**Background**
We run small-parts assembly lines and repair our machines with our own fitters. Loading, placing and pressing are still done by hand at many stations. We need a floor-mounted four-axis SCARA robot arm, 400 a year, driven from our standard servo cabinet.

**Goals**
- 350 mm reach, 200 mm vertical stroke, 5 kg payload.
- Work to within 160 mm of the shoulder axis, and swing through at least 280°.
- At full reach, carry 5 kg 300 mm sideways in 0.5 s. Lift at 1.5 m/s.
- Turn a load of 0.05 kg m² through 90° in 0.3 s.
- Return to a taught point within ±0.05 mm.
- Press parts home with 98 N.
- Hold the load when power fails, and let a fitter release it at the arm.
- Keep the axis positions while the cabinet is off.

**Constraints**
- The base, without mating plugs, fits a space 180 mm wide and 250 mm deep. Nothing rises above 800 mm. The tool's mounting face gets down to 60 mm above the mounting plate.
- Mass at most 25 kg.
- Floor bolts: four M10 on a 120 mm square.
- Tools: ISO 9409-1-50-4-M6, centred in its 31.5 mm recess.
- The cabinet supplies four 200 V servo outputs, 900 W together, with 24 V for brakes and 5 V for encoders.
- The gripper needs 16 signal cores, two 6 mm and two 4 mm air lines. No cable or hose may hang between base and arm, where trays pass.
- Belts, seals and other wear parts are changed with the base left bolted down.
- Build cost at most €7,000 without the cabinet.

The designer's answer:

**What the moves ask of the joints**

The hardest sideways move is at full reach: 300 mm on a 350 mm radius is 0.86 rad. Done in 0.5 s, half speeding up and half slowing down, it takes 4 × 0.86 / 0.5² = 13.7 rad/s². I estimate 1.3 kg m² for arm and payload about the shoulder, and 0.8 for the motor's rotor seen through its reducer. That makes 2.1 × 13.7 = 29 N m.

The vertical axis carries payload and shaft, about 6.1 kg or 60 N. Pressing with an empty tool takes 98 N less the shaft's 11 N, so 87 N. The quarter turn takes 4 × 1.57 / 0.3² = 70 rad/s², or 3.5 N m.

**Lift only the shaft**

The whole arm could ride up and down a column. With its payload that is about 17 kg, or 167 N, against 60 N. So the arms stay at one height and a hollow shaft slides and turns at the end of the outer arm.

The links are 125 and 225 mm. Equal links of 175 mm would fold closer, but the outer arm holds the elbow drive, two motors and the shaft in a row. At 175 mm the nut mount would start 140.5 mm from the elbow, inside the lift motor, which ends at 143 mm. With 125 and 225 mm and the elbow at 145°, the tool comes to 142 mm from the shoulder.

**Two hollow joints**

An elbow motor in the base would lighten the arm, but its shaft or belt would fill the passage that the cables need. A planetary gearhead with 3 arcmin of backlash would give 0.3 mm at the tool. Each joint therefore has a hollow strain wave reducer, 50 to 1, with a frameless motor on the same axis.

The shoulder takes a size 25 unit: 39 N m rated and 98 N m peak, against 29 N m. A size 20, at 25 N m, is too small there but suits the elbow, where the same move asks about 10 N m. Twelve M4 screws on a 57 mm circle carry the shoulder's peak: 98 / 0.0285 / 12 = 287 N each, by friction. The elbow's eight carry 56 / 0.023 / 8 = 304 N. Even in class 8.8 an M4 clamps with about 4 kN, which holds 600 N at a friction of 0.15.

Pilots centre each drive. A diamond pin only clocks it, so small errors in hole position do not fight the pilot.

**Ten lines through a 19 mm bore**

Fixed steel tubes, 24 and 19 mm inside, keep the harness off the rotors. Ten lines pass the elbow: three motor leads, an encoder and brake trunk, 19 user cores, an earth and four air tubes. Together they take 146 of 284 mm², or 51%. The shoulder's tube is 33% full.

The cores have no extruded sheath and slide on each other. Clips leave 280 mm to twist at the shoulder and 240 mm at the elbow, so 155° and 145° become about 550 and 600° per metre.

**Lift and roll on one shaft**

The shaft is a bought 20 mm ball screw spline with a 40 mm lead and two rotary nuts. At 1.5 m/s its screw nut turns at 2,250 rpm and the motor, through 24 and 36 teeth, at 3,375. With the same pulleys, a 20 mm lead would need 6,750 rpm from a 6,000 rpm motor. The 200 W motor gives 0.64 × 1.5 × 2π / 0.04 × 0.87 = 131 N.

Roll uses a 100 W motor. One belt stage of 18 to 72 teeth would peak at 3.8 N m before losses, with almost nothing in hand over 3.5. A second stage of 18 to 48 teeth brings the ratio to 10.7 and the peak to 9.6 N m. The second belt then pulls 9.6 / 0.0382 = 251 N. The pulley grooves are cut without backlash.

The first belt would overload the roll motor's own bearing, so the motor hangs in a milled stirrup with an outboard bearing under the pulley.

Both motors need brakes. With only the lift held, 60 N on a 40 mm lead would unscrew the shaft with 0.38 N m. The roll brake holds 0.32 × 10.7 = 3.4 N m, and the lift brake about 306 N. Shoulder and elbow turn about vertical axes and need none.

**Castings, sheet and one large moulding**

Pedestal and both arms are sand-cast in A356, then machined at their seats. Iron would weigh 2.7 times as much and break the 25 kg limit. Cost rules out pressure dies: each €40,000 of tooling puts €100 on every robot in a year of 400. Sand casting asks for draft, cored rooms and wide mouths, and the mouths also let a key reach the joint screws.

The outer arm's cover is moulded in ABS. Its screw bosses and the sleeve that keeps fingers from the belts come out of the same tool, which a thermoformed shell could not give. Panels and the lift motor's plate are laser-cut. Hubs, collars and drive housings are turned. The motor pulleys and the middle pulley are stock items, again for cost.

**Stops for a slow overrun**

At each joint an M8 bolt meets TPU pads, 6 mm thick, at about 158° for the shoulder and 147° for the elbow. They are meant for teaching speed: 250 mm/s at full reach brings ½ × 2.1 × 0.71² = 0.5 J. Whether pad and bolt take that with the drive still pushing has to be worked out before release. At 670°/s the loaded arm holds ½ × 1.3 × 11.7² = 89 J, too much for this bolt and pad. At full speed the controller's limits and the drives must stop it, and bolt and pads are renewed after a hard blow. With its rotor the shoulder brings ½ × 2.1 × 11.7² = 144 J, and the 19 mm between pedestal and inner arm has no room for buffers of that size. Controls can fail, so before release the cabinet needs a safety-rated stop circuit, apart from the controller, that brakes each joint while it still has room to stop. The stopping distances, with the drives live and dead, are to be tested.

**Building it and getting back in**

The shoulder drive is lowered into the pedestal with its lead on, then the hub and inner arm follow. The outer arm is built on the bench. Each belt goes in looped round its small pulley, and the shaft comes up from below through both nuts. The arm is then screwed on from beneath, through the mouth behind the elbow lid.

Everything wired or piped at the top sits on a panel of its own, so the cover lifts away without disconnecting the harness. Two back-up cells under a cover at the rear keep the encoder counts and can be changed one at a time.

The belts are the slow job. The lift belt and the second roll belt surround the shaft, and the first roll belt lies under the lift belt, so the screw nut must be run off onto a transfer sleeve and its mount lifted. All three need the lift motor out as well, and the first roll belt the roll motor too.

**Check against the brief**

*Reach and working space.* Reach is met at 350 mm and stroke at 200 mm, with 204 between bumpers. Inner radius is met at 142 mm in front and at the sides. Behind, the base's rear panel and its fittings reach about 142 mm out and block the tool flange, and plugs and cables need that room too. But the 280° asked for leaves 80° free there: at its edges, 160 mm out, the flange stays 160 × sin 40° − 35 = 68 mm from the base's centre line, and the rear box ends at 42 mm. Swing is met at 310°. The tool face gets down to 51 mm: met. The base is 158 mm wide and 221 mm deep, and the raised shaft reaches 703 mm: all met.

*Load and speed.* Payload is met on drive force and brakes. The 0.5 s move is met on torque, 29 of 39 N m, but settling time is to be tested. Lift speed is met, at up to 2 m/s: gaining 1.5 m/s in half the stroke takes 11.3 m/s², or 6.1 × (9.8 + 11.3) = 129 N before the rotors' share, of 393 N at peak. The quarter turn is met, with 3.5 of 9.6 N m. Pressing is met, with 87 of 131 N.

*Repeatability.* To be tested. With the shaft fully down, 5 kg at 4.8 m/s² is a 24 N side load, which bends it at least 0.13 mm until the arm settles.

*Power loss.* Holding the load is met. The release button is an input to the cabinet, so release at the arm works only while the cabinet has power: missed in a power failure. Before release, a back-up battery in the cabinet must feed the brakes, the controller that reads the button and the stop circuit that switches the brakes; its size has to be worked out. Keeping positions is met by the cells: one of about 2.4 Ah feeds the encoders' 0.1 mA for some 2.7 years.

*Interfaces.* Floor bolts are met, with four 12 mm holes on a 120 mm square. The 200, 24 and 5 V supplies are met, with motors of 900 W together. The tool pattern and recess are met: the flange is 8.5 mm thick, which leaves room for a recess 6.2 mm deep, where 6.5 mm would take spigots of only 4.2 mm. The rim is 70 mm, not the standard's 63, so tools that centre on the rim do not fit. The brief centres tools in the recess, so the rim can stay. The model does not yet include the cabinet's stop circuit or back-up battery. Services are met with 19 cores and four air lines, all inside between base and arm. The harness's twisting life is to be tested.

*Mass, service and cost.* Mass is met at an estimated 22.5 kg. Service with the base bolted down is met, though the belts are slow and the elbow seal needs the outer arm off. Build cost is not costed, so the €7,000 stays open until the parts are priced; sand castings, cut sheet and stock pulleys serve it.

design.py (build123d, millimetres) builds the pieces and their assembly, and ends with product, the parts list, where each made piece names the folder of its shop programs. Its other words: bodies: what moves as one, the first standing still; joins: how the copies of a body hold; joints: a tree, each at 0 in the pose drawn; stops: copies that meet at the end of a range; couples: gears, screws, belts and cables; cables: drawn only; order: each copy with the way it comes from, and how far; show: about six seconds of the product at work; stands: false if it is held, hung or bolted down; mounted: what a wall, door or bench holds; yearly: how many are made in a year; spec: the ratings, loads, sizes and flows of such a product; drives: what moves each axis; tools: tool points with their payload; unit: two parts of one bought reducer or screw. Part 1 of 4:

FILE: design.py
"""Four-axis SCARA robot: 350 mm reach, 200 mm stroke, 5 kg payload, wiring inside."""

import functools
import math
from collections import namedtuple

from build123d import *


# The links are drawn at their height above the floor, each with its own joint on z and its length along x.
INNER_LENGTH, OUTER_LENGTH = 125, 225
ELBOW_POSE = -122
SHOULDER_RANGE, ELBOW_RANGE, ROLL_RANGE = 155, 145, 360

UP = (Align.CENTER, Align.CENTER, Align.MIN)
DOWN = (Align.CENTER, Align.CENTER, Align.MAX)
PITCH = {2.5: 0.45, 3: 0.5, 4: 0.7, 5: 0.8, 6: 1, 8: 1.25, 10: 1, 12: 1.5}  # M10 and M12 are fine threads
CLEAR = {2.5: 2.9, 3: 3.4, 4: 4.5, 5: 5.5, 6: 6.6, 8: 9}
LEAD_IN = 0.5
PLAY = 0.03  # of a pilot in its H7 bore
BOND, RETAINED = 0.05, 0.025  # of a bonded seat, and of a bearing that is held by retaining compound
DOWEL_D, DOWEL_TIGHT, DOWEL_FREE = 4, 0.01, 0.02  # a dowel's hole is reamed so much under size where it is pressed in, and so much over where it slides
DRILL_POINT = 118
ABOVE, BELOW, FORE, AFT, LEFT, RIGHT = (0, 0, 1), (0, 0, -1), (1, 0, 0), (-1, 0, 0), (0, 1, 0), (0, -1, 0)

# Pedestal
FOOT, FOOT_CORNER, FOOT_PAD_Z, FOOT_PAD = 146, 11, 15, 24
FOOT_BOLTS, FOOT_HOLE = 120, 12
FOOT_DOWELS, FOOT_DOWEL = [(42, -60), (-42, 60)], 6
FOOT_CHANNEL, FOOT_RECESS, FOOT_RECESS_Z = 34, 126, 7
FOOT_SLOPE = [(106, 16.5), (71, 21.5)]  # radius, height
COLUMN = [(65, 28), (61, 100), (56.5, 175), (56, 212), (57, 234), (59.5, 252), (63.5, 264), (71, 272.5)]
COLUMN_ROOM = [(49, 24), (49, 258), (44, 268)]
FLANGE_D, FLANGE_Z, PEDESTAL_TOP = 158, 274, 297
STOP_RADIUS, STOP_THREAD = 68, 8
STOP_ANGLES = [180, 145, 215, 130, 230, 100, 260, 70, 290, 40, 320]  # the bolt stands in the first; the others narrow the range
BOX_BACK, BOX_WIDE, BOX_BOTTOM, BOX_TOP = -114, 84, 11, 260
BOX_EDGE, BOX_BLEND, BOX_WALL = 6, 20, 8
BOX_MOUTH, BOX_MOUTH_Z, BOX_LIP = 65, (21, 246), 12
CAST_DRAFT = 1.2

# Inner arm
INNER_R, INNER_STEP_R, INNER_WALL = 63, 57, 6
INNER_BOTTOM, INNER_BAND, INNER_PARTING, INNER_TOP = 316, (321, 354), 337, 358
ELBOW_BOSS_R, ELBOW_BOSS_TOP = 54, 365

# Outer arm: a level is its height, the radius round the nose and the radius round the elbow
NOSE_X, REAR_X = 228, 14
FRAME_BOTTOM, SEAM, FRAME_WALL, FRAME_EDGE = 383, 424, 5, 4
FRAME_LEVELS = [(FRAME_BOTTOM, 49, 65), (402, 53, 69), (SEAM, 55, 71)]
NOSE = [(44.5, 388), (43, 370), (39, 349), (32.5, 328)]  # radius, height
NECK_R, NECK_TOP, NECK_BOTTOM = 20.5, 316, 305
SKIRT_R, SKIRT_BOTTOM = 54, 369
COVER_TOP, COVER_WALL, COVER_EDGE = 555, 3, 13
COVER_LEVELS = [(SEAM, 55, 71), (446, 53.5, 69.5), (457, 51.3, 61.5), (570, 30, 54)]
COVER_CROWN = [(62, COVER_TOP), (120, 546), (160, 535), (195, 523.5), (225, 513), (255, 505), (295, 499)]  # x, height
WELL_D, WELL_Z, WELL_FLARE, SHAFT_HOLE = 50, 504, 18, 45


def ring_of(diameter, count, start=0, at=(0, 0)):
    """Points on a bolt circle."""
    turns = [math.radians(start + 360 * k / count) for k in range(count)]
    return [(at[0] + diameter / 2 * math.cos(t), at[1] + diameter / 2 * math.sin(t)) for t in turns]


def polar(radius, angle, at=(0, 0)):
    return ring_of(2 * radius, 1, angle, at)[0]


def level(points, z):
    return [(x, y, z) for x, y in points]


def section(points):
    """Half the section of a round piece, from (radius, height) corners."""
    with BuildSketch(Plane.XZ) as half:
        Polygon(*points, align=None)
    return half.sketch


# A row of like holes. depth: at full diameter; thread and length: of the tap; end: "point", "flat" or "through".
Holes = namedtuple("Holes", "name at along d depth end thread length reamed sink", defaults=("through", 0, 0, False, 0))


def tapped(name, at, along, thread, length, through=False):
    depth = length if through else length + 3 * PITCH[thread]
    return Holes(name, at, along, round(thread - PITCH[thread] + 0.01, 1), depth, "through" if through else "point", thread, length)


def dowelled(name, at, along, depth, pressed, through=True):
    return Holes(name, at, along, DOWEL_D - DOWEL_TIGHT if pressed else DOWEL_D + DOWEL_FREE, depth, "through" if through else "point", reamed=True)


def drill(*rows):
    """Cuts rows of holes from the piece that is being built."""
    for row in rows:
        r = row.d / 2
        mouth = [(row.thread / 2, 0), (row.thread / 2, row.length), (r, row.length)] if row.thread else [(r, 0)]
        if row.sink:
            mouth = [(row.sink / 2, 0), (r, row.sink / 2 - r)]
        tip = r / math.tan(math.radians(DRILL_POINT / 2)) if row.end == "point" else 0
        wall = mouth[:-1] if row.thread and row.length == row.depth else mouth + [(r, row.depth)]
        tool = Solid.revolve(section([(0, 0), *wall, (0, row.depth + tip)]).face(), 360, Axis.Z)
        with Locations(*[Plane(point, z_dir=row.along).location for point in row.at]):
            add(tool, mode=Mode.SUBTRACT)


def rod(diameter, low, high, at=((0, 0),), mode=Mode.ADD):
    """Upright cylinders between two heights, added to the piece that is being built or cut from it."""
    with Locations(*level(at, low)):
        Cylinder(diameter / 2, high - low, align=UP, mode=mode)


def both_sides(points):
    return [(x, side * y) for x, y in points for side in (1, -1)]


def turned_over(points):
    return [(x, -y) for x, y in points]


def square(side, at=(0, 0)):
    return [(at[0] + i * side / 2, at[1] + j * side / 2) for i, j in ((1, 1), (-1, 1), (-1, -1), (1, -1))]


# Shoulder and elbow drives, drawn with the output up and the reducer's flange on z = 0
class Drive(namedtuple("Drive", "size flange_d flange_t circle screw body depth face_z length bore shaft face_d face_circle face_screws input_d input_circle "
                                "stator_d stack coil gap_d rotor_bore bearing_bore bearing_d tube_d tube_top face_ring lead_angle clip_z")):
    input_z = property(lambda d: d.face_z + 1 - d.length)
    stack_z = property(lambda d: d.input_z - 4 - d.stack)
    floor_z = property(lambda d: d.stack_z - 11)
    bearing_z = property(lambda d: d.floor_z - 2 - MOTOR_BEARING)
    cover_z = property(lambda d: d.bearing_z - ENCODER_COVER)
    housing_d = property(lambda d: d.body + 4)
    pocket_d = property(lambda d: d.body - 12)
    rim_circle = property(lambda d: d.body - 4)
    track_r = property(lambda d: d.bearing_bore / 2 + ENCODER_RING[0] / 2)
    head_z = property(lambda d: d.flange_t - d.screw - 0.5)
    boss_d = property(lambda d: d.tube_d + 2 * TUBE_BOSS[0])
    lead_at = property(lambda d: polar(d.pocket_d / 2 - 1, d.lead_angle))
    flange_dowel = property(lambda d: polar(d.circle / 2 + 1, 180 / FLANGE_SCREWS))
    face_dowel = property(lambda d: polar(d.face_circle / 2, 180 / d.face_screws))


SHOULDER = Drive(25, 115, 9, 102, 4, 90, 27.5, 21, 55.5, 29, 35, 76, 57, 12, 42, 35.5, 85, 13, 5.5, 63, 51, 50, 65, 25, 35, 66, 180, 90)
ELBOW = Drive(20, 95, 8, 84, 3, 74, 25.5, 19, 51.5, 21, 26, 62, 46, 8, 34, 27.5, 70, 10, 5, 51, 40, 40, 52, 20, 29, 54, 65, 43)
SHOULDER_SEAT, ELBOW_SEAT, REDUCTION, FLANGE_SCREWS = 289, 379, 50, 12
HOUSING_FLANGE, HUB_WEB, MOTOR_BEARING, LEAD_HOLE, STATOR_SLOTS, ROTOR_POLES = 6, 4, 7, 5, 18, 20
ENCODER_RING, ENCODER_COVER, ENCODER_PLATE, READHEAD_SCREWS = (3.5, 5), 13.5, 4, 20
COVER_SCREW_ANGLES, COVER_SCREW_SINK = (45, 120, -120, -45), 2.5
# A pilot centres each drive. Its dowel only clocks it: a diamond pin, relieved toward the axis, which lets its holes lie 0.1 nearer or further out.
JOINT_DOWEL, DOWEL_SUNK, DOWEL_HEAD, DOWEL_LAND = 16, 7, 3.98, 0.8  # its length; its pressed shank; the head across its two lands; their width
TUBE_WALL, TUBE_PLAY, TUBE_BOSS, TUBE_LIP = 0.5, 0.2, (3, 8), 3  # the play is in the bush; the boss: its wall and height
MOTOR_LEAD = 3.2
BEARING_FLOAT = 0.5  # the reducer sets the rotor's height; the far bearing takes none of it
CORD, RING_GROOVE = 1.5, (2.1, 1.15)  # O-ring cord; width and depth of its groove
BUSH_D, BUSH_SEAT, BUSH_LENGTH, BUSH_FLANGE, BUSH_BARB, BUSH_RELIEF = 30, 5, 7, (35, 4), 0.35, 33
BUSH_COLLAR, BUSH_FINGERS, FINGER_WIDE, FINGER_BACK, FINGER_SLIT = 2.5, 4, 4, 14.25, 2.5  # a finger's back is flat, and lies so far from the axis

# Harness clips and their stays
P_CLIP_D, P_CLIP_WIDE, P_CLIP_T, P_CLIP_LINER, P_CLIP_BEND, P_CLIP_HOLE, P_CLIP_END = 16, 12, 0.8, 1.5, 1.5, 14.6, 20.5
P_CLIP_HIGH, P_CLIP_LEGS = P_CLIP_D / 2 + P_CLIP_LINER + P_CLIP_T, 2 * P_CLIP_T + 0.2
STAY_T, STAY_Y, STAY_LEAN, STAY_FOOT, STAY_HEAD, STAY_SCREWS = 2, (-9, 21), 5, 11.5, 8, [(6.5, 0), (6.5, 12)]

# Base fittings
PLATE_T, PLATE_SCREWS = 1.5, [(0, 66), (0, -66), (56, 0), (-56, 0)]
BOTTOM_BORE = 2 * COLUMN_ROOM[0][0]
GASKET_FREE, GASKET_T, PANEL_T, PANEL_WIDE, PANEL_Z, PANEL_CORNER = 1.5, 1.25, 3, 82, (11.5, 258), 2
PANEL_FACE = BOX_BACK - GASKET_T - PANEL_T
PANEL_SCREWS = [(side * 37, z) for z in (15.5, 72, 149, 251) for side in (1, -1)]  # here and below: across, as seen from behind, and height
MAIN_AT, MAIN = (-11.5, 43), dict(flange=51, screws=40, shell=45, length=21, tail=35, pins=31)
BREATHER_AT, BREATHER_THREAD, BREATHER = (28, 38), 10, (24, 12, 17)  # across flats, height of the hexagon and of the cap
USER_AT, USER = (0, 106), dict(flange=34, screws=26, shell=24, length=13, tail=20, pins=19)
SOCKET_FLANGE, SOCKET_TAIL = 3, 15
AIR_Z = 77.5
AIR_AT = {4: [(-25, AIR_Z), (25, AIR_Z)], 6: [(-8.8, AIR_Z), (8.8, AIR_Z)]}
Union = namedtuple("Union", "thread flats body long grip")  # a bulkhead union, push-in at both ends. long: between its release rings; grip: how far a tube goes in
UNION = {4: Union(10, 13, 9.8, 29, 13), 6: Union(12, 15, 11.8, 31, 15)}  # M10 x 1 and M12 x 1
AIR_LENGTH, AIR_HEXAGON, AIR_NUT, AIR_RING = {"base": 21, "arm": 12}, {"base": 11, "arm": 3}, 2.5, 2  # outside the panel: body and hexagon; heights of lock nut and release ring
HOOD_AT, HOOD_T, HOOD_FLANGE, HOOD_BUMP, HOOD_HIGH = (0, 201), 1, (80, 88), (64, 68), (10, 26)
HOOD_SCREWS = [(side * 34, HOOD_AT[1] + way * 39) for side in (1, -1) for way in (1, -1)]
CELL_D, CELL_LENGTH, CELL_Z, CLIP_T = 14.5, 50.5, (182, 199), 1
CLIP_SCREWS = [(6, 211), (-6, 211)]
CELL_SOCKETS, CELL_SOCKET, CELL_SOCKET_Z, CELL_SOCKET_EAR = [(23, 213), (-23, 213)], (8, 6), (-8, 7), (7, 1)
BOARD_T, STANDOFF = 1.6, 10
BATTERY_BOARD_AT, BATTERY_BOARD, BATTERY_BOARD_HOLES = (0, 150), (54, 40), both_sides([(-22, 15), (22, 15)])
BATTERY_SOCKETS = {"J1": (10, 0, -14), "J2": (9, 10, -6), "J3": (6, -12, -6), "J4": (2, -9, 15), "J5": (2, 9, 15)}  # ways, x, y
EARTH_AT, EARTH_LUG_AT, EARTH_LUG = (-8, 228), (BOX_BACK + 6, BOX_MOUTH / 2 - 5, 196), (13, 10, 12)  # on the panel; in the pedestal

# Shoulder hub and stops. The bolts are of class 12.9. The stops catch an overrun at teaching speed; from full speed the drives brake the arm,
# and the controller slows each axis as it nears its limit. After a harder blow, bolt and pads are renewed.
HUB_Z, HUB_FLARE, HUB_BORE, HUB_SPIGOT = 300, [(48.5, 300), (51, 305), (55, 311)], 38, (46, 3)
FACE_PILOT = 3.5
BLOCK_X, BLOCK, BLOCK_SINK, BLOCK_SEAT = 66.5, (17, 25, 20), 9.5, (10, 2)  # the seat is a slot under the arm: its length beyond the block, its depth
PAD = (14, 11, 6)
LUG, LUG_BOTTOM = [(57, 8), (67, 8), (67, 24.5), (52, 24.5)], 360
LOCK_WASHER = {4: (7, 1.2), 8: (12.7, 2)}  # DIN 7980: outside, section

# Inside the inner arm
SHOULDER_PAD, ELBOW_PAD = (70, 324), (58, 350)  # diameter, height of the faces under the screws
SHOULDER_MOUTH, SHOULDER_LID, LID_T, SHOULDER_LID_SCREWS = 76, 94, 3, ring_of(85, 3, 60)
ELBOW_MOUTH, ELBOW_MOUTH_X = 62, 84
ELBOW_LID_X, ELBOW_LID_WALL = (76, 93), 2.5  # where its edge lies in the middle and at the sides
ELBOW_LID_SCREWS = [(INNER_LENGTH + 46, 0), *both_sides([(100, 42)])]
INNER_EARTH, INNER_EARTH_PAD, FLOOR_BOSS_TOP = (95, -16), 12, 328
SEAL_SECTION, SEAL_BODY, SEAL_FITTED = 6, 6.8, 9  # V-ring V-90A: for a seat of 88 to 93, 11 high when free, and 9 +- 1.2 fitted
SEAL_SPIGOT, SEAL_GROOVE, SEAL_Z = (90, 3.5), 103, SKIRT_BOTTOM - SEAL_FITTED  # it stands in a groove of the boss, so that only its lip shows

# Inside the outer arm
DECK, DECK_T, DECK_INSET, DECK_MOUTH, DECK_BOLTS = 430, 12, 4, 72, 41
ELBOW_BOSS = (100, 397)
NOSE_ROOM, PULLEY_ROOM = [(38.5, 375), (38.5, 400)], (79, 386)
NOSE_HOLLOW = [(12, NECK_BOTTOM), (12, 319), (23, 322.5), (27, 328), (33, 346), (33, 358), (28, 363)]
BUMPER_SEAT, BUMPER_TIGHT = (33, 6), 0.8
COVER_SCREWS, COVER_BOSS, SEAM_GAP = both_sides([(109, 54.5)]), 7.4, 0.3
PLATE_STEEL, PLATE_WIDE, SLOT_PLAY = 4, 94, 4
SLOT_WASHER = (4.3, 9, 0.8)  # ISO 7089 M4, across each slot of the motor plates
GUARD_BORE, GUARD_Z, GUARD_TAPER = 45.6, 459, 0.5

SHAFT_D, SHAFT_BORE, SHAFT_Z = 20, 14, (194, 633)  # 20 h7 tool end
SHAFT_FLAT = (10, 0.8)  # length, depth
LEAD, STARTS, HELIX_Z, HELIX_TURNS, TRACK_R, TRACK_DEPTH = 40, 2, 329, 8, 1.6, 0.9
Nut = namedtuple("Nut", "body low flange_d flange_z circle pilot ends pulley_circle thread")
SPLINE_NUT = Nut(56, 340, 72, 376, 64, 43.5, (326, 389), 36, 5)
SCREW_NUT = Nut(48, 431, 64, 446, 56, 39.5, (468, 421), 31, 4)
NUT_FLANGE, NUT_THREAD = 6, 8
MOUNT_R, MOUNT_BACK, MOUNT_T, MOUNT_HUB = 48.5, -34.5, 8, 66
# The mount stands on one round dowel and one diamond pin, like those of the joints, which is relieved toward the round one
MOUNT_SCREWS, MOUNT_DOWELS = both_sides([polar(43.5, 45), polar(43.5, 115)]), both_sides([polar(43.5, 80)])
COLLAR_D, SLIT, CLAMP_X, CLAMP_SEAT, CLAMP_HEAD, CLAMP_HIGH = 41, 1.5, 14, 5, 9, 12
LOW_COLLAR_Z, TOP_COLLAR_Z, TOP_COLLAR_HIGH, TOP_COLLAR_BOSS, TOP_COLLAR_CUT = 223, 610, 21.5, (27, 1.5), 0.8
TOOL_Z, TOOL_D, TOOL_T, TOOL_NECK, TOOL_ROOT, TOOL_HUB_Z, TOOL_TURN = 185, 70, 8.5, 28.5, 1.5, 207, -75
TOOL_CIRCLE, TOOL_DOWEL, TOOL_RECESS = 50, 6, (31.5, 6.2)  # bolt circle, dowel and H7 centring recess of ISO 9409-1-50-4-M6
TOP_BUMPER, LOW_BUMPER_T = (38.5, 6), 8
LOW_BUMPER_Z = NECK_BOTTOM + BUMPER_SEAT[1] - LOW_BUMPER_T
LIFT_RANGE = [SCREW_NUT.ends[0] - (TOP_COLLAR_Z - TOP_BUMPER[1]), LOW_BUMPER_Z - (LOW_COLLAR_Z + CLAMP_HIGH)]


# Belt drives
class Tooth(namedtuple("Tooth", "name pitch back land high depth root crown")):
    """high: the belt's tooth. depth, root, crown: the pulley's groove and its two radii.
    The grooves are cut without backlash: their root is the arc of the tooth's flanks, and only its tip runs clear."""

    @property
    def flank(self):
        """Points of a tooth from its tip to its widest place: along the belt, and deep."""
        centre = self.depth - self.root
        tip = math.degrees(math.asin((self.high - centre) / self.root))
        return [polar(self.root, tip * k / 3, (0, centre)) for k in (3, 2, 1, 0)]

    def pitch_r(self, teeth):
        return teeth * self.pitch / (2 * math.pi)

    def tip_d(self, teeth):
        return round(2 * (self.pitch_r(teeth) - self.land), 2)


FINE, COARSE = Tooth("3GT", 3, 0.8, 0.38, 1.14, 1.22, 0.95, 0.25), Tooth("5GT", 5, 0.95, 0.57, 1.93, 2.05, 1.6, 0.5)
PULLEY_FLANGE, PULLEY_FACE, TIP_STOCK = 1.2, 10.3, 0.2


class Stage(namedtuple("Stage", "form small large teeth wide z")):
    """A belt from a small pulley to a large one further along x."""

    length = property(lambda s: s.teeth * s.form.pitch)
    radii = property(lambda s: (s.form.pitch_r(s.small), s.form.pitch_r(s.large)))

    @property
    def centres(self):
        (r1, r2), span = self.radii, self.length / 2
        for _ in range(30):
            a = math.asin((r2 - r1) / span)
            span = (self.length - r1 * (math.pi - 2 * a) - r2 * (math.pi + 2 * a)) / (2 * math.cos(a))
        return span

    lean = property(lambda s: math.asin((s.radii[1] - s.radii[0]) / s.centres))
    run = property(lambda s: s.centres * math.cos(s.lean))
    pinion = property(lambda s: (s.form, s.small, 90 + math.degrees(s.lean)))  # form, teeth, angle of a groove
    wheel = property(lambda s: (s.form, s.large, 90 + math.degrees(s.lean + s.run / s.radii[1])))


# Pull at the motors' peak torque, against what the belt may carry: lift 101 of 250 N, first roll stage 112 of 180 N, second 251 of 420 N
LIFT_STAGE, FIRST_STAGE, SECOND_STAGE = Stage(COARSE, 24, 36, 75, 9, 424.5), Stage(FINE, 18, 72, 116, 9, 412), Stage(COARSE, 18, 48, 59, 15, 398)
LIFT_X, COUNTER_X = OUTER_LENGTH - LIFT_STAGE.centres, OUTER_LENGTH - SECOND_STAGE.centres
ROLL_X = COUNTER_X - FIRST_STAGE.centres
ROLL_PULLEY_Z, ROLL_PULLEY_RIM, ROLL_PULLEY_BOSS, ROLL_PULLEY_SINK = (386.5, 390.3, 406), 78, 52, 11  # heights: bottom, teeth from and to
LIFT_PULLEY_Z, LIFT_PULLEY_BOSS, PULLEY_BORE = (415.5, 419, 429.5), 42, 23
Key = namedtuple("Key", "wide long sunk shaft z")  # DIN 6885 A, as wide as the motors' makers cut their shafts; sunk: into its shaft
Servo = namedtuple("Servo", "side length pilot circle holes screw key reach flange plugs way plate bolts z")
PLATE_TOP, PLUG_Y, PLUG_LENGTH, END_WASHER = DECK + PLATE_STEEL, 35, 16, (5.3, 20, 1.2)
LIFT_SERVO = Servo(60, 102, 50, 70, 4, 5, Key(5, 16, 3, 14, -20), 30, 8, (52, 88), 1, (-30, 32), (-20, 22), PLATE_TOP)
ROLL_SERVO = Servo(40, 101, 30, 46, 2, 4, Key(3, 10, 1.8, 8, -13), 25, 6, (52, 88), -1, (-20, 20), (-13, 13), 425)
# The roll motor's plate hangs down through the deck as a stirrup. The belt runs through its window, 13 from the motor's flange, and the shaft's end
# runs in a bearing in its floor, 9.5 beyond the belt. That leaves the motor's own bearing about 37 N of the belt's 112, where 68 are allowed.
OUTBOARD_BEARING, OUTBOARD_Z, OUTBOARD_LIP = (8, 16, 5), ROLL_SERVO.z - ROLL_SERVO.reach, (13.5, 1)  # 688; the lip under it: bore, height
STIRRUP_WIDE, STIRRUP_BOTTOM, STIRRUP_ROOM, STIRRUP_WINDOW = 54, OUTBOARD_Z - OUTBOARD_LIP[1], ROLL_SERVO.side + 2, (38, 14, 5.5)  # the window: wide, high, corner
# The countershaft is a sleeve that turns on a pin. The pin stands on the arm's floor and ends under the lift belt, so that no shaft ties that belt in.
COUNTER_BEARING, COUNTER_SPACER, COUNTER_KEY = (10, 19, 5), 16, Key(3, 8, 1.8, 28, FIRST_STAGE.z)  # 6800
COUNTER_Z, COUNTER_COLLAR, COUNTER_LIP = (389.5, 406, 407, 417), 32, 17  # heights: teeth from and to, the middle pulley from and to
COUNTER_BEARINGS = [COUNTER_Z[0] + 0.5 + k * (COUNTER_BEARING[2] + COUNTER_SPACER) for k in (0, 1)]
COUNTER_TOP = COUNTER_BEARINGS[1] + COUNTER_BEARING[2]
PIN_FOOT, PIN_SEAT, PIN_BOSS, PIN_WASHER = (25, 2), (42, 387), (24, 380), (6.4, 18, 1.6)  # the seat is milled in the floor, the boss under it: diameter, height

# Top of the outer arm
USER_PANEL_T, USER_PANEL_R, USER_PANEL_FRONT, POST = 4, 41.5, (58, 38), 90
USER_PANEL_TOP = COVER_TOP - COVER_WALL
POSTS = [polar(ELBOW.rim_circle / 2, a) for a in (8, 85, -85)]
TOP_SOCKET_AT, BUTTON_AT, BUTTON_D, BUTTON_HOLE = (37, -21), (45, 21), 18, 16
TOP_AIR_AT = {6: [(7, 3), (-8, -6)], 4: [(7, -13.5), (-8, -22.5)]}
TOP_SCREWS = [(12, -36), (-22, -10)]  # hold the cover on the user panel
JUNCTION_AT, JUNCTION_BOARD = (-24, 0), (24, 58)
JUNCTION_HOLES = both_sides([polar(ELBOW.rim_circle / 2, 150)])
JUNCTION_SOCKETS = {"J1": (9, -1, 0), "J2": (6, 0, 8), "J3": (6, 3, 25), "J4": (6, 0, -8), "J5": (2, 6, 17), "J6": (2, 6, -25), "J7": (2, -2, -25)}
BOX_AT, BOX_SIDE, BOX_DEEP, BOX_LID, BOX_LID_SCREWS = (152.5, 70, 411.5), 65, 41, 16, 52
GLANDS = [(9, 23.5), (-9, 23.5)]  # along the arm from the box's middle, out from its back
BRACKET_T, BRACKET_Z, BRACKET_IN, BRACKET_TOP = 3, 379, 32, 442
BRACKET_SCREWS, BOX_SCREWS = [(135, 40), (172, 40)], [(-14, 0), (14, 0)]
SIDE_CAP, SIDE_HOLE = Plane((150, -58.7, 400), z_dir=(0.075, -1, -0.165), x_dir=(0, -0.165, 1)), 10  # a gauge goes in here to try the roll belts' tension


# Outer shapes


def plan(z, nose, rear):
    """The outline of the outer arm at one level: two arcs and their tangents."""
    square_on = 90 - math.degrees(math.asin((rear - nose) / (NOSE_X - REAR_X)))
    back, front = (level(both_sides([polar(r, square_on, (x, 0))]), z) for r, x in ((rear, REAR_X), (nose, NOSE_X)))
    return Face(Wire([Edge.make_line(back[1], front[1]), Edge.make_three_point_arc(front[1], (NOSE_X + nose, 0, z), front[0]),
                      Edge.make_line(front[0], back[0]), Edge.make_three_point_arc(back[0], (REAR_X - rear, 0, z), back[1])]))


@functools.cache
def pedestal_skin():
    slope = math.tan(math.radians(CAST_DRAFT))
    with BuildPart() as column:
        with BuildSketch(Plane.XZ):
            with BuildLine():
                Polyline((0, PEDESTAL_TOP), (0, BOX_BOTTOM - 5), (COLUMN[0][0] + 1, BOX_BOTTOM - 5))
                Spline((COLUMN[0][0] + 1, BOX_BOTTOM - 5), *COLUMN)
                Polyline(COLUMN[-1], (FLANGE_D / 2, FLANGE_Z), (FLANGE_D / 2, PEDESTAL_TOP), (0, PEDESTAL_TOP))
            make_face()
        revolve()
    with BuildPart() as box:
        with BuildSketch(Plane.YZ.offset(BOX_BACK)) as end:
            half, drop = BOX_WIDE / 2, slope * BOX_WIDE / 2
            Polygon((0, BOX_BOTTOM), (half, BOX_BOTTOM + drop), (half, BOX_TOP - drop), (0, BOX_TOP), (-half, BOX_TOP - drop), (-half, BOX_BOTTOM + drop), align=None)
            fillet([v for v in end.vertices() if abs(v.X) > 1 and v.Y > BOX_TOP / 2], BOX_EDGE)
        extrude(amount=-BOX_BACK)
        with BuildSketch(Plane.XY.offset(BOX_BOTTOM + drop)):  # the sides sweep into the column
            waist = min(r for r, z in COLUMN) - 1
            reach = math.sqrt((waist + BOX_BLEND) ** 2 - (half + BOX_BLEND) ** 2)
            meet = waist / (waist + BOX_BLEND)
            with BuildLine():
                RadiusArc((-reach, half), (-reach * meet, (half + BOX_BLEND) * meet), -BOX_BLEND)
                Polyline((-reach * meet, (half + BOX_BLEND) * meet), (0, half - 4), (-reach, half - 4), (-reach, half))
            make_face()
            mirror(about=Plane.XZ)
        extrude(amount=BOX_TOP - BOX_EDGE - BOX_BOTTOM - 2 * drop - 1)
    with BuildPart() as foot:
        with BuildSketch() as sole:
            half, drop = FOOT / 2, slope * FOOT / 4
            Polygon((half + drop, 0), (half - drop, half), (drop - half, half), (-half - drop, 0), (drop - half, -half), (half - drop, -half), align=None)
            fillet([v for v in sole.vertices() if abs(v.Y) > 1], FOOT_CORNER)
        extrude(amount=COLUMN[0][1] + 5)
        with BuildSketch(Plane.XZ):
            with BuildLine():
                Polyline((COLUMN[0][0] - 0.5, COLUMN[0][1]), (0, COLUMN[0][1]), (0, -1), (FOOT_SLOPE[0][0], -1), *FOOT_SLOPE)
                RadiusArc(FOOT_SLOPE[1], (COLUMN[0][0] - 0.5, COLUMN[0][1]), 8)
            make_face()
        revolve(mode=Mode.INTERSECT)
    return column.part + box.part + foot.part


@functools.cache
def inner_skin():
    def outline(z, radius):
        with BuildSketch(Plane.XY.offset(z)) as slot:
            with Locations((INNER_LENGTH / 2, 0)):
                SlotCenterToCenter(INNER_LENGTH, 2 * radius)
        return slot.sketch

    with BuildPart() as arm:
        low, high = INNER_BAND
        levels = [(INNER_BOTTOM, INNER_STEP_R - 1), (low, INNER_STEP_R + 2), (low + 0.5, INNER_R - 1.5), (low + 2, INNER_R - 0.4), (INNER_PARTING, INNER_R),
                  (high - 1.5, INNER_R - 0.4), (high, INNER_R - 1.5), (high + 0.5, INNER_STEP_R + 2), (INNER_TOP, INNER_STEP_R)]
        loft([outline(z, r) for z, r in levels], ruled=True)
        with Locations((INNER_LENGTH, 0, INNER_TOP)):
            Cone(ELBOW_BOSS_R + 0.3, ELBOW_BOSS_R, ELBOW_BOSS_TOP - INNER_TOP, align=UP)
    return arm.part


@functools.cache
def frame_skin():
    with BuildPart() as nose:
        with BuildSketch(Plane.XZ):
            with BuildLine():
                Spline(*NOSE)
                RadiusArc(NOSE[-1], (NECK_R + 5, NECK_TOP + 3.5), 16)
                Polyline((NECK_R + 5, NECK_TOP + 3.5), (NECK_R, NECK_TOP), (NECK_R - 0.3, NECK_BOTTOM + 1), (NECK_R - 1.3, NECK_BOTTOM), (0, NECK_BOTTOM), (0, NOSE[0][1]), NOSE[0])
            make_face()
        revolve()
    with BuildPart() as frame:
        loft([plan(*row) for row in FRAME_LEVELS])
        fillet(frame.edges().group_by(Axis.Z)[0], FRAME_EDGE)
        with Locations((OUTER_LENGTH, 0, 0)):
            add(nose.part)
        with Locations((0, 0, SKIRT_BOTTOM)):
            Cone(SKIRT_R - 0.4, SKIRT_R + 0.25, FRAME_LEVELS[1][0] - SKIRT_BOTTOM, align=UP)
    return frame.part


@functools.cache
def cover_skin(wall=0):
    """The cover as a solid; with a wall, the room inside it."""
    rows = [(z - (wall / 3 if k < 3 else 0), nose - wall, rear - wall) for k, (z, nose, rear) in enumerate(COVER_LEVELS)]
    crown = [(x, z - wall * (1.03 if k else 1)) for k, (x, z) in enumerate(COVER_CROWN)]
    with BuildPart() as shell:
        loft([plan(*row) for row in rows], ruled=True)
        with BuildSketch(Plane.XZ):
            with BuildLine():
                Spline(*crown, tangents=[(1, 0), (1, -0.1)])
                Polyline(crown[-1], (crown[-1][0], 600), (-80, 600), (-80, crown[0][1]), crown[0])
            make_face()
        extrude(amount=100, both=True, mode=Mode.SUBTRACT)
        fillet([e for e in shell.edges() if e.bounding_box().min.Z > WELL_Z - 15], COVER_EDGE - wall)
    return shell.part


# Pedestal and what it carries

SHOULDER_FLOOR = SHOULDER_SEAT - HOUSING_FLANGE
SHOULDER_RECESS = SHOULDER.flange_d + 0.6
PEDESTAL_HOLES = {
    "sole": [Holes("floor bolts", level(square(FOOT_BOLTS), 0), ABOVE, FOOT_HOLE, FOOT_PAD_Z + 4),
             Holes("floor dowels", level(FOOT_DOWELS, 0), ABOVE, FOOT_DOWEL, FOOT_PAD_Z + 7, reamed=True),
             tapped("bottom plate", level(PLATE_SCREWS, FOOT_RECESS_Z), ABOVE, 4, 8)],
    "top": [tapped("reducer", level(ring_of(SHOULDER.circle, FLANGE_SCREWS), SHOULDER_FLOOR), BELOW, 4, 11),
            dowelled("drive's dowel", level([SHOULDER.flange_dowel], SHOULDER_FLOOR), BELOW, DOWEL_SUNK + 1, True, False),
            tapped("stop bolt", level([polar(STOP_RADIUS, a) for a in STOP_ANGLES], PEDESTAL_TOP), BELOW, STOP_THREAD, 18)],
    "back": [tapped("connector panel", [(BOX_BACK, y, z) for y, z in PANEL_SCREWS], FORE, 4, 9), tapped("earth", [EARTH_LUG_AT], FORE, 4, 7.5)],
}


@functools.cache
def pedestal_room(stock=0):
    """What the core leaves free, less the stock on the earth lug"""
    with BuildPart() as room:
        with BuildSketch(Plane.YZ.offset(BOX_BACK + BOX_LIP)):
            with Locations((0, (BOX_BOTTOM + BOX_TOP) / 2)):
                RectangleRounded(BOX_WIDE - 2 * BOX_WALL, BOX_TOP - BOX_BOTTOM - 2 * BOX_WALL - 2, 5)
        extrude(amount=-BOX_BACK - BOX_LIP - 66)
        fillet(room.edges().group_by(Axis.X)[0] + room.edges().group_by(Axis.X)[-1], 2.5)
        revolve(section([(0, 0), (BOTTOM_BORE / 2, 0), *COLUMN_ROOM, (COLUMN_ROOM[-1][0], PEDESTAL_TOP), (0, PEDESTAL_TOP)]))
        with BuildSketch(Plane.YZ.offset(BOX_BACK)):
            with Locations((0, sum(BOX_MOUTH_Z) / 2)):
                RectangleRounded(BOX_MOUTH, BOX_MOUTH_Z[1] - BOX_MOUTH_Z[0], 6)
        extrude(amount=-BOX_BACK - 30)
        (x, y, z), (long, wide, high) = EARTH_LUG_AT, EARTH_LUG
        with Locations((x - stock, y - wide / 2, z)):
            Box(long + stock, 2 * wide, high, align=(Align.MIN, Align.MIN, Align.CENTER), mode=Mode.SUBTRACT)
    return room.part


def bolt_seat():
    """What is left free over a floor bolt at a corner of the foot, about the bolt."""
    with BuildPart() as seat:
        with BuildSketch():
            with Locations(((FOOT - FOOT_BOLTS) / 2, (FOOT - FOOT_BOLTS) / 2)):
                RectangleRounded(2 * FOOT_PAD, 2 * FOOT_PAD, 10.5)
        extrude(amount=12)
    return seat.part


def make_pedestal():
    with BuildPart() as pedestal:
        add(pedestal_skin())
        add(pedestal_room(), mode=Mode.SUBTRACT)
        rod(FOOT_RECESS, 0, FOOT_RECESS_Z, mode=Mode.SUBTRACT)
        Box(FOOT_CHANNEL, 2 * FOOT, FOOT_RECESS_Z, align=UP, mode=Mode.SUBTRACT)
        with Locations((0, 0, FOOT_PAD_Z)), PolarLocations(FOOT_BOLTS / math.sqrt(2), 4, 45), Locations(Rot(0, 0, -45)):
            add(bolt_seat(), mode=Mode.SUBTRACT)
        rod(SHOULDER_RECESS, SHOULDER_FLOOR, PEDESTAL_TOP, mode=Mode.SUBTRACT)
        rod(SHOULDER.housing_d, COLUMN_ROOM[-2][1], SHOULDER_FLOOR, mode=Mode.SUBTRACT)
        with Locations((0, 0, SHOULDER_FLOOR)):
            Cone(SHOULDER.housing_d / 2, SHOULDER.housing_d / 2 + LEAD_IN, LEAD_IN, align=DOWN, mode=Mode.SUBTRACT)
        drill(*[row for rows in PEDESTAL_HOLES.values() for row in rows])
    return pedestal.part


def make_bottom_plate():
    with BuildPart() as plate:
        with BuildSketch():
            Circle(FOOT_RECESS / 2 - 1)
            RectangleRounded(FOOT_CHANNEL - 4, FOOT - 4, 3)
            with Locations(*PLATE_SCREWS):
                Circle(CLEAR[4] / 2, mode=Mode.SUBTRACT)
        extrude(amount=PLATE_T)
    return plate.part


def panel_outline():
    """Panel and gasket lie flat: their x runs across the box, their y upward."""
    with BuildSketch() as outline:
        with Locations((0, sum(PANEL_Z) / 2)):
            Rectangle(PANEL_WIDE, PANEL_Z[1] - PANEL_Z[0])
        chamfer(outline.vertices(), PANEL_CORNER)
        with Locations(*PANEL_SCREWS):
            Circle(CLEAR[4] / 2, mode=Mode.SUBTRACT)
    return outline.sketch


BATTERY_POSTS = [(BATTERY_BOARD_AT[0] + x, BATTERY_BOARD_AT[1] + y) for x, y in BATTERY_BOARD_HOLES]
CELL_SOCKET_SCREWS = [(x, y + CELL_SOCKET_EAR[0]) for x, y in CELL_SOCKETS]
PANEL_HOLES = [tapped("connectors, cover, clip and board", level(square(MAIN["screws"], MAIN_AT) + square(USER["screws"], USER_AT) + HOOD_SCREWS + CLIP_SCREWS + CELL_SOCKET_SCREWS + BATTERY_POSTS, PANEL_T), BELOW, 3, PANEL_T, True),
               tapped("earth", level([EARTH_AT], PANEL_T), BELOW, 4, PANEL_T, True),
               tapped("breather", level([BREATHER_AT], PANEL_T), BELOW, BREATHER_THREAD, PANEL_T, True)]


def union_holes(ports, thickness):
    """Cuts them through the panel that is being built."""
    for tube, points in ports.items():
        rod(UNION[tube].thread + 0.3, 0, thickness, points, Mode.SUBTRACT)


def make_connector_panel(drilled=True):
    with BuildPart() as panel:
        extrude(panel_outline(), amount=PANEL_T)
        for at, size in ((MAIN_AT, MAIN), (USER_AT, USER)):
            rod(size["tail"] + 0.5, 0, PANEL_T, [at], Mode.SUBTRACT)
        union_holes(AIR_AT, PANEL_T)
        with BuildSketch():
            with Locations(*CELL_SOCKETS):
                RectangleRounded(CELL_SOCKET[0] + 0.5, CELL_SOCKET[1] + 0.5, 0.5)
        extrude(amount=PANEL_T, mode=Mode.SUBTRACT)
        drill(*PANEL_HOLES * drilled)
    return panel.part


def make_panel_gasket():
    with BuildPart() as gasket:
        with BuildSketch():
            add(panel_outline())
            with Locations((0, sum(BOX_MOUTH_Z) / 2)):
                RectangleRounded(BOX_MOUTH - 1, BOX_MOUTH_Z[1] - BOX_MOUTH_Z[0] + 4, 6, mode=Mode.SUBTRACT)
        extrude(amount=GASKET_FREE)
    return gasket.part


def hood_form(skin):
    """The battery cover's punch; with the sheet's thickness, its outside."""
    (wide, long), (low, high) = HOOD_BUMP, HOOD_HIGH
    with BuildPart() as form:
        with BuildSketch():
            RectangleRounded(wide - 2 * (HOOD_T - skin), long - 2 * (HOOD_T - skin), 10 + skin)
        extrude(amount=high + 5, taper=6)
        with BuildSketch(Plane.YZ):
            Polygon((-long / 2, high - HOOD_T + skin), (long / 2, low - HOOD_T + skin), (long / 2, 2 * high), (-long / 2, 2 * high), align=None)
        extrude(amount=wide, both=True, mode=Mode.SUBTRACT)
        fillet(form.faces().sort_by(Axis.Z)[-1].edges(), 4.5 + skin)
        with Locations((0, 0, skin)):
            Box(2 * wide, 2 * long, 10, align=DOWN)
        fillet(form.faces().filter_by(Plane.XY).sort_by(Axis.Z)[-1].inner_wires()[0].edges(), 3 - skin)
    return form.part


HOOD_HOLES = [(x - HOOD_AT[0], y - HOOD_AT[1]) for x, y in HOOD_SCREWS]


def make_battery_cover():
    with BuildPart() as hood:
        with BuildSketch():
            RectangleRounded(*HOOD_FLANGE, 5)
        extrude(amount=2 * HOOD_HIGH[1])
        add(hood_form(HOOD_T), mode=Mode.INTERSECT)
        add(hood_form(0), mode=Mode.SUBTRACT)
        rod(CLEAR[3], -1, HOOD_T + 1, HOOD_HOLES, Mode.SUBTRACT)
    return hood.part


def make_battery_board():
    with BuildPart() as board:
        with BuildSketch():
            RectangleRounded(*BATTERY_BOARD, 2)
            with Locations(*BATTERY_BOARD_HOLES):
                Circle(1.6, mode=Mode.SUBTRACT)
        extrude(amount=BOARD_T)
    return board.part


JUNCTION_BOARD_HOLES = [(x - JUNCTION_AT[0], y - JUNCTION_AT[1]) for x, y in JUNCTION_HOLES]


def make_junction_board():
    with BuildPart() as board:
        with BuildSketch() as outline:
            Rectangle(*JUNCTION_BOARD)
            chamfer(outline.vertices().group_by(Axis.X)[0], 5)
            with Locations(*JUNCTION_BOARD_HOLES):
                Circle(1.6, mode=Mode.SUBTRACT)
        extrude(amount=BOARD_T)
    return board.part




def housing_section(d):
    """Inside and outside, each from the flange down."""
    outer, body, stator, seat, spigot = (d.housing_d - PLAY) / 2, d.body / 2 + PLAY / 4, (d.stator_d + BOND) / 2, (d.bearing_d + RETAINED) / 2, (d.pocket_d - PLAY) / 2
    step, end = -d.depth - 1, d.bearing_z - 1.5
    inside = [(body + LEAD_IN, 0), (body, -LEAD_IN), (body, step), (stator + LEAD_IN, step), (stator, step - LEAD_IN), (stator, d.stack_z), (stator - 1, d.stack_z), (stator - 1, d.floor_z),
              (seat + LEAD_IN, d.floor_z), (seat, d.floor_z - LEAD_IN), (seat, d.bearing_z), (seat - 2, d.bearing_z), (seat - 2, end)]
    outside = [(d.flange_d / 2, 0), (d.flange_d / 2, LEAD_IN - HOUSING_FLANGE), (d.flange_d / 2 - LEAD_IN, -HOUSING_FLANGE), (outer, -HOUSING_FLANGE), (outer, d.bearing_z + 1), (outer - 1, d.bearing_z),
               (spigot, d.bearing_z), (spigot, end + LEAD_IN), (spigot - LEAD_IN, end)]
    return inside, outside


def rim(d, angles):
    return [polar(d.rim_circle / 2, a) for a in angles]


def housing_holes(d):
    """The motor's lead leaves along the axis, so that the housing slides into its seat with the lead on."""
    return [Holes("reducer screws", level(ring_of(d.circle, FLANGE_SCREWS), 0), BELOW, CLEAR[d.screw], HOUSING_FLANGE),
            dowelled("dowel", level([d.flange_dowel], 0), BELOW, HOUSING_FLANGE, False),
            tapped("encoder cover", level(rim(d, COVER_SCREW_ANGLES), d.bearing_z), ABOVE, 3, 6),
            Holes("motor lead", level([d.lead_at], d.bearing_z - 1.5), ABOVE, LEAD_HOLE, d.floor_z - d.bearing_z + 2, "flat")]


RING_Z = -HOUSING_FLANGE / 2


def make_motor_housing(d):
    inside, outside = housing_section(d)
    with BuildPart() as housing:
        revolve(section(inside + outside[::-1]))
        rod(d.body + 2 * RING_GROOVE[1], RING_Z - 1, RING_Z + 1, mode=Mode.SUBTRACT)
        drill(*housing_holes(d))
    return housing.part


def rotor_hub_section(d):
    top, end = d.input_z + 2.5, d.bearing_z - ENCODER_RING[1]
    pilot, cup, seat, journal, collar = (d.input_d + PLAY) / 2, d.input_circle / 2 + 3.5, (d.rotor_bore - BOND) / 2, (d.bearing_bore - RETAINED) / 2, d.bearing_bore / 2 + 2
    step = d.bearing_z + MOTOR_BEARING + BEARING_FLOAT
    inside = [(pilot + LEAD_IN, top), (pilot, top - LEAD_IN), (pilot, d.input_z), (d.bore / 2, d.input_z), (d.bore / 2, d.input_z - HUB_WEB), (cup, d.input_z - HUB_WEB), (cup, end)]
    outside = [(seat - LEAD_IN, top), (seat, top - LEAD_IN), (seat, d.stack_z - 2), (collar, d.stack_z - 2), (collar, step), (journal, step), (journal, end + LEAD_IN), (journal - LEAD_IN, end)]
    return inside, outside


def rotor_hub_holes(d):
    return [Holes("input screws", level(ring_of(d.input_circle, 6), d.input_z - HUB_WEB), ABOVE, 3.2, HUB_WEB)]


def make_rotor_hub(d):
    inside, outside = rotor_hub_section(d)
    with BuildPart() as hub:
        revolve(section(inside + outside[::-1]))
        drill(*rotor_hub_holes(d))
    return hub.part


def encoder_cover_section(d):
    """A rounded mouth keeps the harness off the tube's sawn end."""
    pocket, seat, bore, boss, outer = d.pocket_d / 2, (d.tube_d + BOND) / 2, d.tube_d / 2 - TUBE_WALL, d.boss_d / 2, d.housing_d / 2 - 0.2
    plate, end = d.cover_z + ENCODER_PLATE, d.cover_z - TUBE_BOSS[1]
    inside = [(pocket + LEAD_IN, d.bearing_z), (pocket, d.bearing_z - LEAD_IN), (pocket, plate), (seat + LEAD_IN, plate), (seat, plate - LEAD_IN), (seat, end + TUBE_LIP),
              (bore, end + TUBE_LIP), (bore, end + 2.4), (bore + 0.3, end + 1.3), (bore + 1.1, end + 0.4), (bore + 2.2, end)]
    outside = [(outer, d.bearing_z), (outer, d.cover_z + LEAD_IN), (outer - LEAD_IN, d.cover_z), (boss, d.cover_z), (boss, end + LEAD_IN), (boss - LEAD_IN, end)]
    return inside, outside


def stay_bend(d):
    """A stay stands on the encoder cover and leans in, so that its clip lies on the axis: how far out its bend begins."""
    lean, rise = math.radians(STAY_LEAN), d.clip_z - 2 * STAY_T
    out = (2 * STAY_T + P_CLIP_HIGH + rise * math.sin(lean)) / math.cos(lean)
    return out, out * math.sin(lean) + rise * math.cos(lean)


def stay_screws(d):
    return [(stay_bend(d)[0] + x, y) for x, y in STAY_SCREWS]


def stay_face(d):
    """Where the clip lies on its stay."""
    out, up = stay_bend(d)
    return Pos(out, 0, 2 * STAY_T) * Rot(0, -STAY_LEAN, 0) * Plane((-2 * STAY_T, 0, up), x_dir=LEFT, z_dir=AFT).location


def make_stay(d):
    (out, up), (near, far) = stay_bend(d), STAY_Y
    with BuildPart() as stay:
        with BuildSketch(Plane.XZ.offset(-far)):
            with BuildLine():
                foot = Line((out + STAY_FOOT, STAY_T / 2), (out, STAY_T / 2))
                bend = JernArc(foot @ 1, foot % 1, 1.5 * STAY_T, STAY_LEAN - 90)
                PolarLine(bend @ 1, up + STAY_HEAD, direction=bend % 1)
            trace(line_width=STAY_T)
        extrude(amount=far - near)
        ends = stay.edges().filter_by(lambda edge: abs(edge.length - STAY_T) < 0.01)
        fillet(ends.group_by(Axis.X)[-1] + ends.group_by(Axis.Z)[-1], 3)
        rod(CLEAR[3], 0, STAY_T, stay_screws(d), Mode.SUBTRACT)
        with Locations(stay_face(d) * Pos(P_CLIP_HOLE, 0)):
            Cylinder(CLEAR[5] / 2, STAY_T, align=DOWN, mode=Mode.SUBTRACT)
    return stay.part


def readhead_screws(d):
    return [(side * READHEAD_SCREWS / 2, -d.track_r) for side in (1, -1)]


def encoder_cover_holes(d):
    screws = level(rim(d, COVER_SCREW_ANGLES), d.cover_z)
    rows = [Holes("cover screws", screws, ABOVE, CLEAR[3], ENCODER_COVER), Holes("their heads", screws, ABOVE, 6, COVER_SCREW_SINK, "flat"),
            Holes("readhead socket", [(0, -d.track_r, d.cover_z)], ABOVE, 8, ENCODER_PLATE),
            Holes("motor lead", level([d.lead_at], d.cover_z), ABOVE, LEAD_HOLE, ENCODER_COVER + 0.5, "flat"),
            tapped("readhead", level(readhead_screws(d), d.cover_z), ABOVE, 2.5, ENCODER_PLATE, True),
            tapped("stay", level(turned_over(stay_screws(d)), d.cover_z), ABOVE, 3, ENCODER_PLATE, True)]
    if d is ELBOW:
        rows += [tapped("panel posts", level(turned_over(POSTS), d.cover_z), ABOVE, 4, 7), tapped("board standoffs", level(JUNCTION_HOLES, d.cover_z), ABOVE, 3, 7)]
    return rows


def make_encoder_cover(d):
    inside, outside = encoder_cover_section(d)
    with BuildPart() as cover:
        revolve(section(inside + outside[::-1]))
        drill(*encoder_cover_holes(d))
    return cover.part


def tube_ends(d):
    return d.cover_z - TUBE_BOSS[1] + TUBE_LIP, d.tube_top


def make_cable_tube(d):
    with BuildPart() as tube:
        rod(d.tube_d, *tube_ends(d))
        rod(d.tube_d - 2 * TUBE_WALL, *tube_ends(d), mode=Mode.SUBTRACT)
    return tube.part

def bush_section(d, neck=(BUSH_D - 0.1) / 2):
    """The bush as it is turned. Its collar centres it in the arm's wall, and carries the free end of the cable tube."""
    bore, pilot = d.tube_d / 2 - TUBE_WALL, (d.tube_d + TUBE_PLAY) / 2
    barb, skirt, (flange, high), catch = BUSH_D / 2 + BUSH_BARB, BUSH_D / 2 - 1.2, BUSH_FLANGE, -BUSH_SEAT - 0.15
    inside = [(bore + 3.5, high), (bore + 1.7, high - 0.6), (bore + 0.5, high - 1.7), (bore, 1.2), (bore, 0.7), (pilot, 0.7),
              (pilot, LEAD_IN - BUSH_COLLAR), (pilot + LEAD_IN, -BUSH_COLLAR), (skirt, -BUSH_COLLAR), (skirt, -BUSH_LENGTH)]
    outside = [(flange / 2, high), (flange / 2, 0), (neck, 0), *[(neck, catch), (barb, catch)] * (neck < barb), (barb, catch - 0.4), (BUSH_D / 2 - 0.3, -BUSH_LENGTH)]
    return inside, outside


def make_cable_bush(d):
    """Of the skirt only fingers are left, which spring from the flange and snap behind the arm's wall"""
    inside, outside = bush_section(d)
    with BuildSketch() as fingers:
        with PolarLocations(FINGER_BACK, BUSH_FINGERS):
            Rectangle(FINGER_SLIT, FINGER_WIDE, align=(Align.MIN, Align.CENTER))
    with BuildPart() as bush:
        revolve(section(inside + outside[::-1]))
        with BuildSketch():  # a window in the collar round each finger
            with PolarLocations(BUSH_D / 2, BUSH_FINGERS):
                Rectangle(BUSH_D / 2, FINGER_WIDE + 2 * FINGER_SLIT)
            add(fingers.sketch, mode=Mode.SUBTRACT)
        extrude(amount=-BUSH_LENGTH, mode=Mode.SUBTRACT)
        with BuildSketch(Plane.XY.offset(-BUSH_COLLAR)):
            Circle(BUSH_FLANGE[0] / 2)
            add(fingers.sketch, mode=Mode.SUBTRACT)
        extrude(amount=BUSH_COLLAR - BUSH_LENGTH, mode=Mode.SUBTRACT)
    return bush.part


def face_groove(d):
    """Inner and outer diameter of the O-ring's groove against an output face."""
    return d.face_ring + CORD - RING_GROOVE[0], d.face_ring + CORD + RING_GROOVE[0]


SHOULDER_FACE, ELBOW_FACE = SHOULDER_SEAT + SHOULDER.face_z, ELBOW_SEAT - ELBOW.face_z
HUB_HOLES = [Holes("output screws", level(ring_of(SHOULDER.face_circle, SHOULDER.face_screws), SHOULDER_FACE), ABOVE, CLEAR[4], INNER_BOTTOM - SHOULDER_FACE),
             dowelled("dowel", level([SHOULDER.face_dowel], SHOULDER_FACE), ABOVE, INNER_BOTTOM - SHOULDER_FACE, False)]


def shoulder_hub_section():
    skirt, pilot, spigot, top = SHOULDER.body / 2 + 1, (SHOULDER.face_d + PLAY) / 2, (HUB_SPIGOT[0] - PLAY) / 2, INNER_BOTTOM + HUB_SPIGOT[1] - 0.5
    mouth = SHOULDER_FACE - FACE_PILOT
    inside = [(HUB_BORE / 2, top), (HUB_BORE / 2, SHOULDER_FACE), (pilot, SHOULDER_FACE), (pilot, mouth + LEAD_IN), (pilot + LEAD_IN, mouth), (skirt, mouth), (skirt, HUB_Z)]
    outside = [(spigot - LEAD_IN, top), (spigot, top - LEAD_IN), (spigot, INNER_BOTTOM), (HUB_FLARE[-1][0], INNER_BOTTOM), *HUB_FLARE[::-1]]
    return inside, outside


def make_shoulder_hub():
    inside, outside = shoulder_hub_section()
    with BuildPart() as hub:
        revolve(section(inside + outside[::-1]))
        with BuildSketch(Plane.XY.offset(SHOULDER_FACE)):
            Circle(face_groove(SHOULDER)[1] / 2)
            Circle(face_groove(SHOULDER)[0] / 2, mode=Mode.SUBTRACT)
        extrude(amount=RING_GROOVE[1], mode=Mode.SUBTRACT)
        drill(*HUB_HOLES)
    return hub.part


BLOCK_HOLES = [Holes("screw", [(0, 0, 0)], ABOVE, CLEAR[STOP_THREAD], BLOCK[2]), Holes("its head", [(0, 0, 0)], ABOVE, 14, BLOCK_SINK, "flat")]


def make_stop_block():
    with BuildPart() as block:
        Box(*BLOCK, align=UP)
        drill(*BLOCK_HOLES)
    return block.part


def make_stop_pad():
    with BuildPart() as pad:
        with BuildSketch():
            RectangleRounded(*PAD[:2], 1.5)
        extrude(amount=PAD[2], taper=2)
    return pad.part


# Inner arm

ELBOW_AXIS = (INNER_LENGTH, 0)
ELBOW_STOP_AT, STOP_SPOT = (INNER_LENGTH - STOP_RADIUS, 0), (14, 0.5)
INNER_FLOOR, INNER_CEILING, LID_FACE = INNER_BOTTOM + INNER_WALL, INNER_TOP - INNER_WALL, INNER_BAND[0]
BLOCK_TOP, BLOCK_SLOT = INNER_BOTTOM + BLOCK_SEAT[1], (BLOCK[0] + BLOCK_SEAT[0], BLOCK[1] + 0.05)
INNER_CLIP_AT = ELBOW_STOP_AT  # the key reaches its screw through the stop bolt's hole
ELBOW_DOWEL_AT = Vector(ELBOW_AXIS) + Vector(*turned_over([ELBOW.face_dowel]))
INNER_HOLES = {
    "under": [Holes("shoulder screws", level(ring_of(SHOULDER.face_circle, SHOULDER.face_screws), INNER_BOTTOM), ABOVE, CLEAR[4], SHOULDER_PAD[1] - INNER_BOTTOM),
              dowelled("shoulder dowel", level([SHOULDER.face_dowel], INNER_BOTTOM), ABOVE, SHOULDER_PAD[1] - INNER_BOTTOM, True),
              tapped("stop block", [(BLOCK_X, 0, BLOCK_TOP)], ABOVE, STOP_THREAD, FLOOR_BOSS_TOP - BLOCK_TOP, True),
              tapped("harness clip", level([INNER_CLIP_AT], BLOCK_TOP), ABOVE, 5, FLOOR_BOSS_TOP - BLOCK_TOP, True),
              tapped("elbow lid", level(ELBOW_LID_SCREWS, LID_FACE), ABOVE, 3, 8, True),
              tapped("earth", level([INNER_EARTH], ELBOW_PAD[1]), ABOVE, 4, 7.5)],
    "top": [Holes("elbow screws", level(ring_of(ELBOW.face_circle, ELBOW.face_screws, 0, ELBOW_AXIS), ELBOW_FACE), BELOW, CLEAR[4], ELBOW_FACE - ELBOW_PAD[1]),
            dowelled("elbow dowel", [(ELBOW_DOWEL_AT.X, ELBOW_DOWEL_AT.Y, ELBOW_FACE)], BELOW, ELBOW_FACE - ELBOW_PAD[1], True),
            tapped("shoulder lid", level(SHOULDER_LID_SCREWS, INNER_TOP - LID_T), BELOW, 3, 6, True),
            tapped("stop bolt", level([ELBOW_STOP_AT], INNER_TOP - STOP_SPOT[1]), BELOW, STOP_THREAD, 9.5, True)],
}


def lid_side(gap=0):
    """All that lies on the elbow's side of the lid's arched edge."""
    middle, side = (x + gap for x in ELBOW_LID_X)
    wide = INNER_STEP_R + 10
    reach = middle + (side - middle) * (wide / INNER_STEP_R) ** 2
    with BuildSketch() as zone:
        with BuildLine():
            ThreePointArc((reach, wide), (middle, 0), (reach, -wide))
            Polyline((reach, -wide), (2 * INNER_LENGTH, -wide), (2 * INNER_LENGTH, wide), (reach, wide))
        make_face()
    return zone.sketch


def inner_room(stock=0, prints=0):
    """What the core leaves free, less the stock on the pads"""
    with BuildPart() as room:
        with BuildSketch(Plane.XY.offset(INNER_FLOOR)):
            with Locations((INNER_LENGTH / 2, 0)):
                SlotCenterToCenter(INNER_LENGTH, 2 * (INNER_R - INNER_WALL))
        extrude(amount=INNER_CEILING - INNER_FLOOR)
        fillet(room.edges().filter_by(Plane.XY), 4)
        extrude(Pos(0, 0, INNER_BOTTOM) * lid_side(-6), amount=LID_FACE + 4 - INNER_BOTTOM, dir=ABOVE, mode=Mode.SUBTRACT)
        rod(SHOULDER_PAD[0], INNER_BOTTOM, SHOULDER_PAD[1] + stock, mode=Mode.SUBTRACT)
        rod(ELBOW_PAD[0], ELBOW_PAD[1] - stock, INNER_TOP, [ELBOW_AXIS], Mode.SUBTRACT)
        rod(INNER_EARTH_PAD, ELBOW_PAD[1] - stock, INNER_TOP, [INNER_EARTH], Mode.SUBTRACT)
        rod(SHOULDER_LID + 8, INNER_CEILING - 2, INNER_TOP, mode=Mode.SUBTRACT)
        rod(18, INNER_BOTTOM, FLOOR_BOSS_TOP, [(BLOCK_X, 0), INNER_CLIP_AT], Mode.SUBTRACT)
        rod(10, INNER_BOTTOM, LID_FACE + 8, ELBOW_LID_SCREWS, Mode.SUBTRACT)
        rod(17, INNER_TOP - 10, INNER_TOP, [ELBOW_STOP_AT], Mode.SUBTRACT)
        rod(SHOULDER_MOUTH, INNER_PARTING, INNER_TOP + prints)
        with BuildSketch(Plane.XY.offset(INNER_PARTING)):
            SlotCenterPoint(((ELBOW_MOUTH_X + ELBOW_MOUTH / 2 + INNER_LENGTH) / 2, 0), ELBOW_AXIS, ELBOW_MOUTH)
        extrude(amount=INNER_BOTTOM - prints - INNER_PARTING)
    return room.part
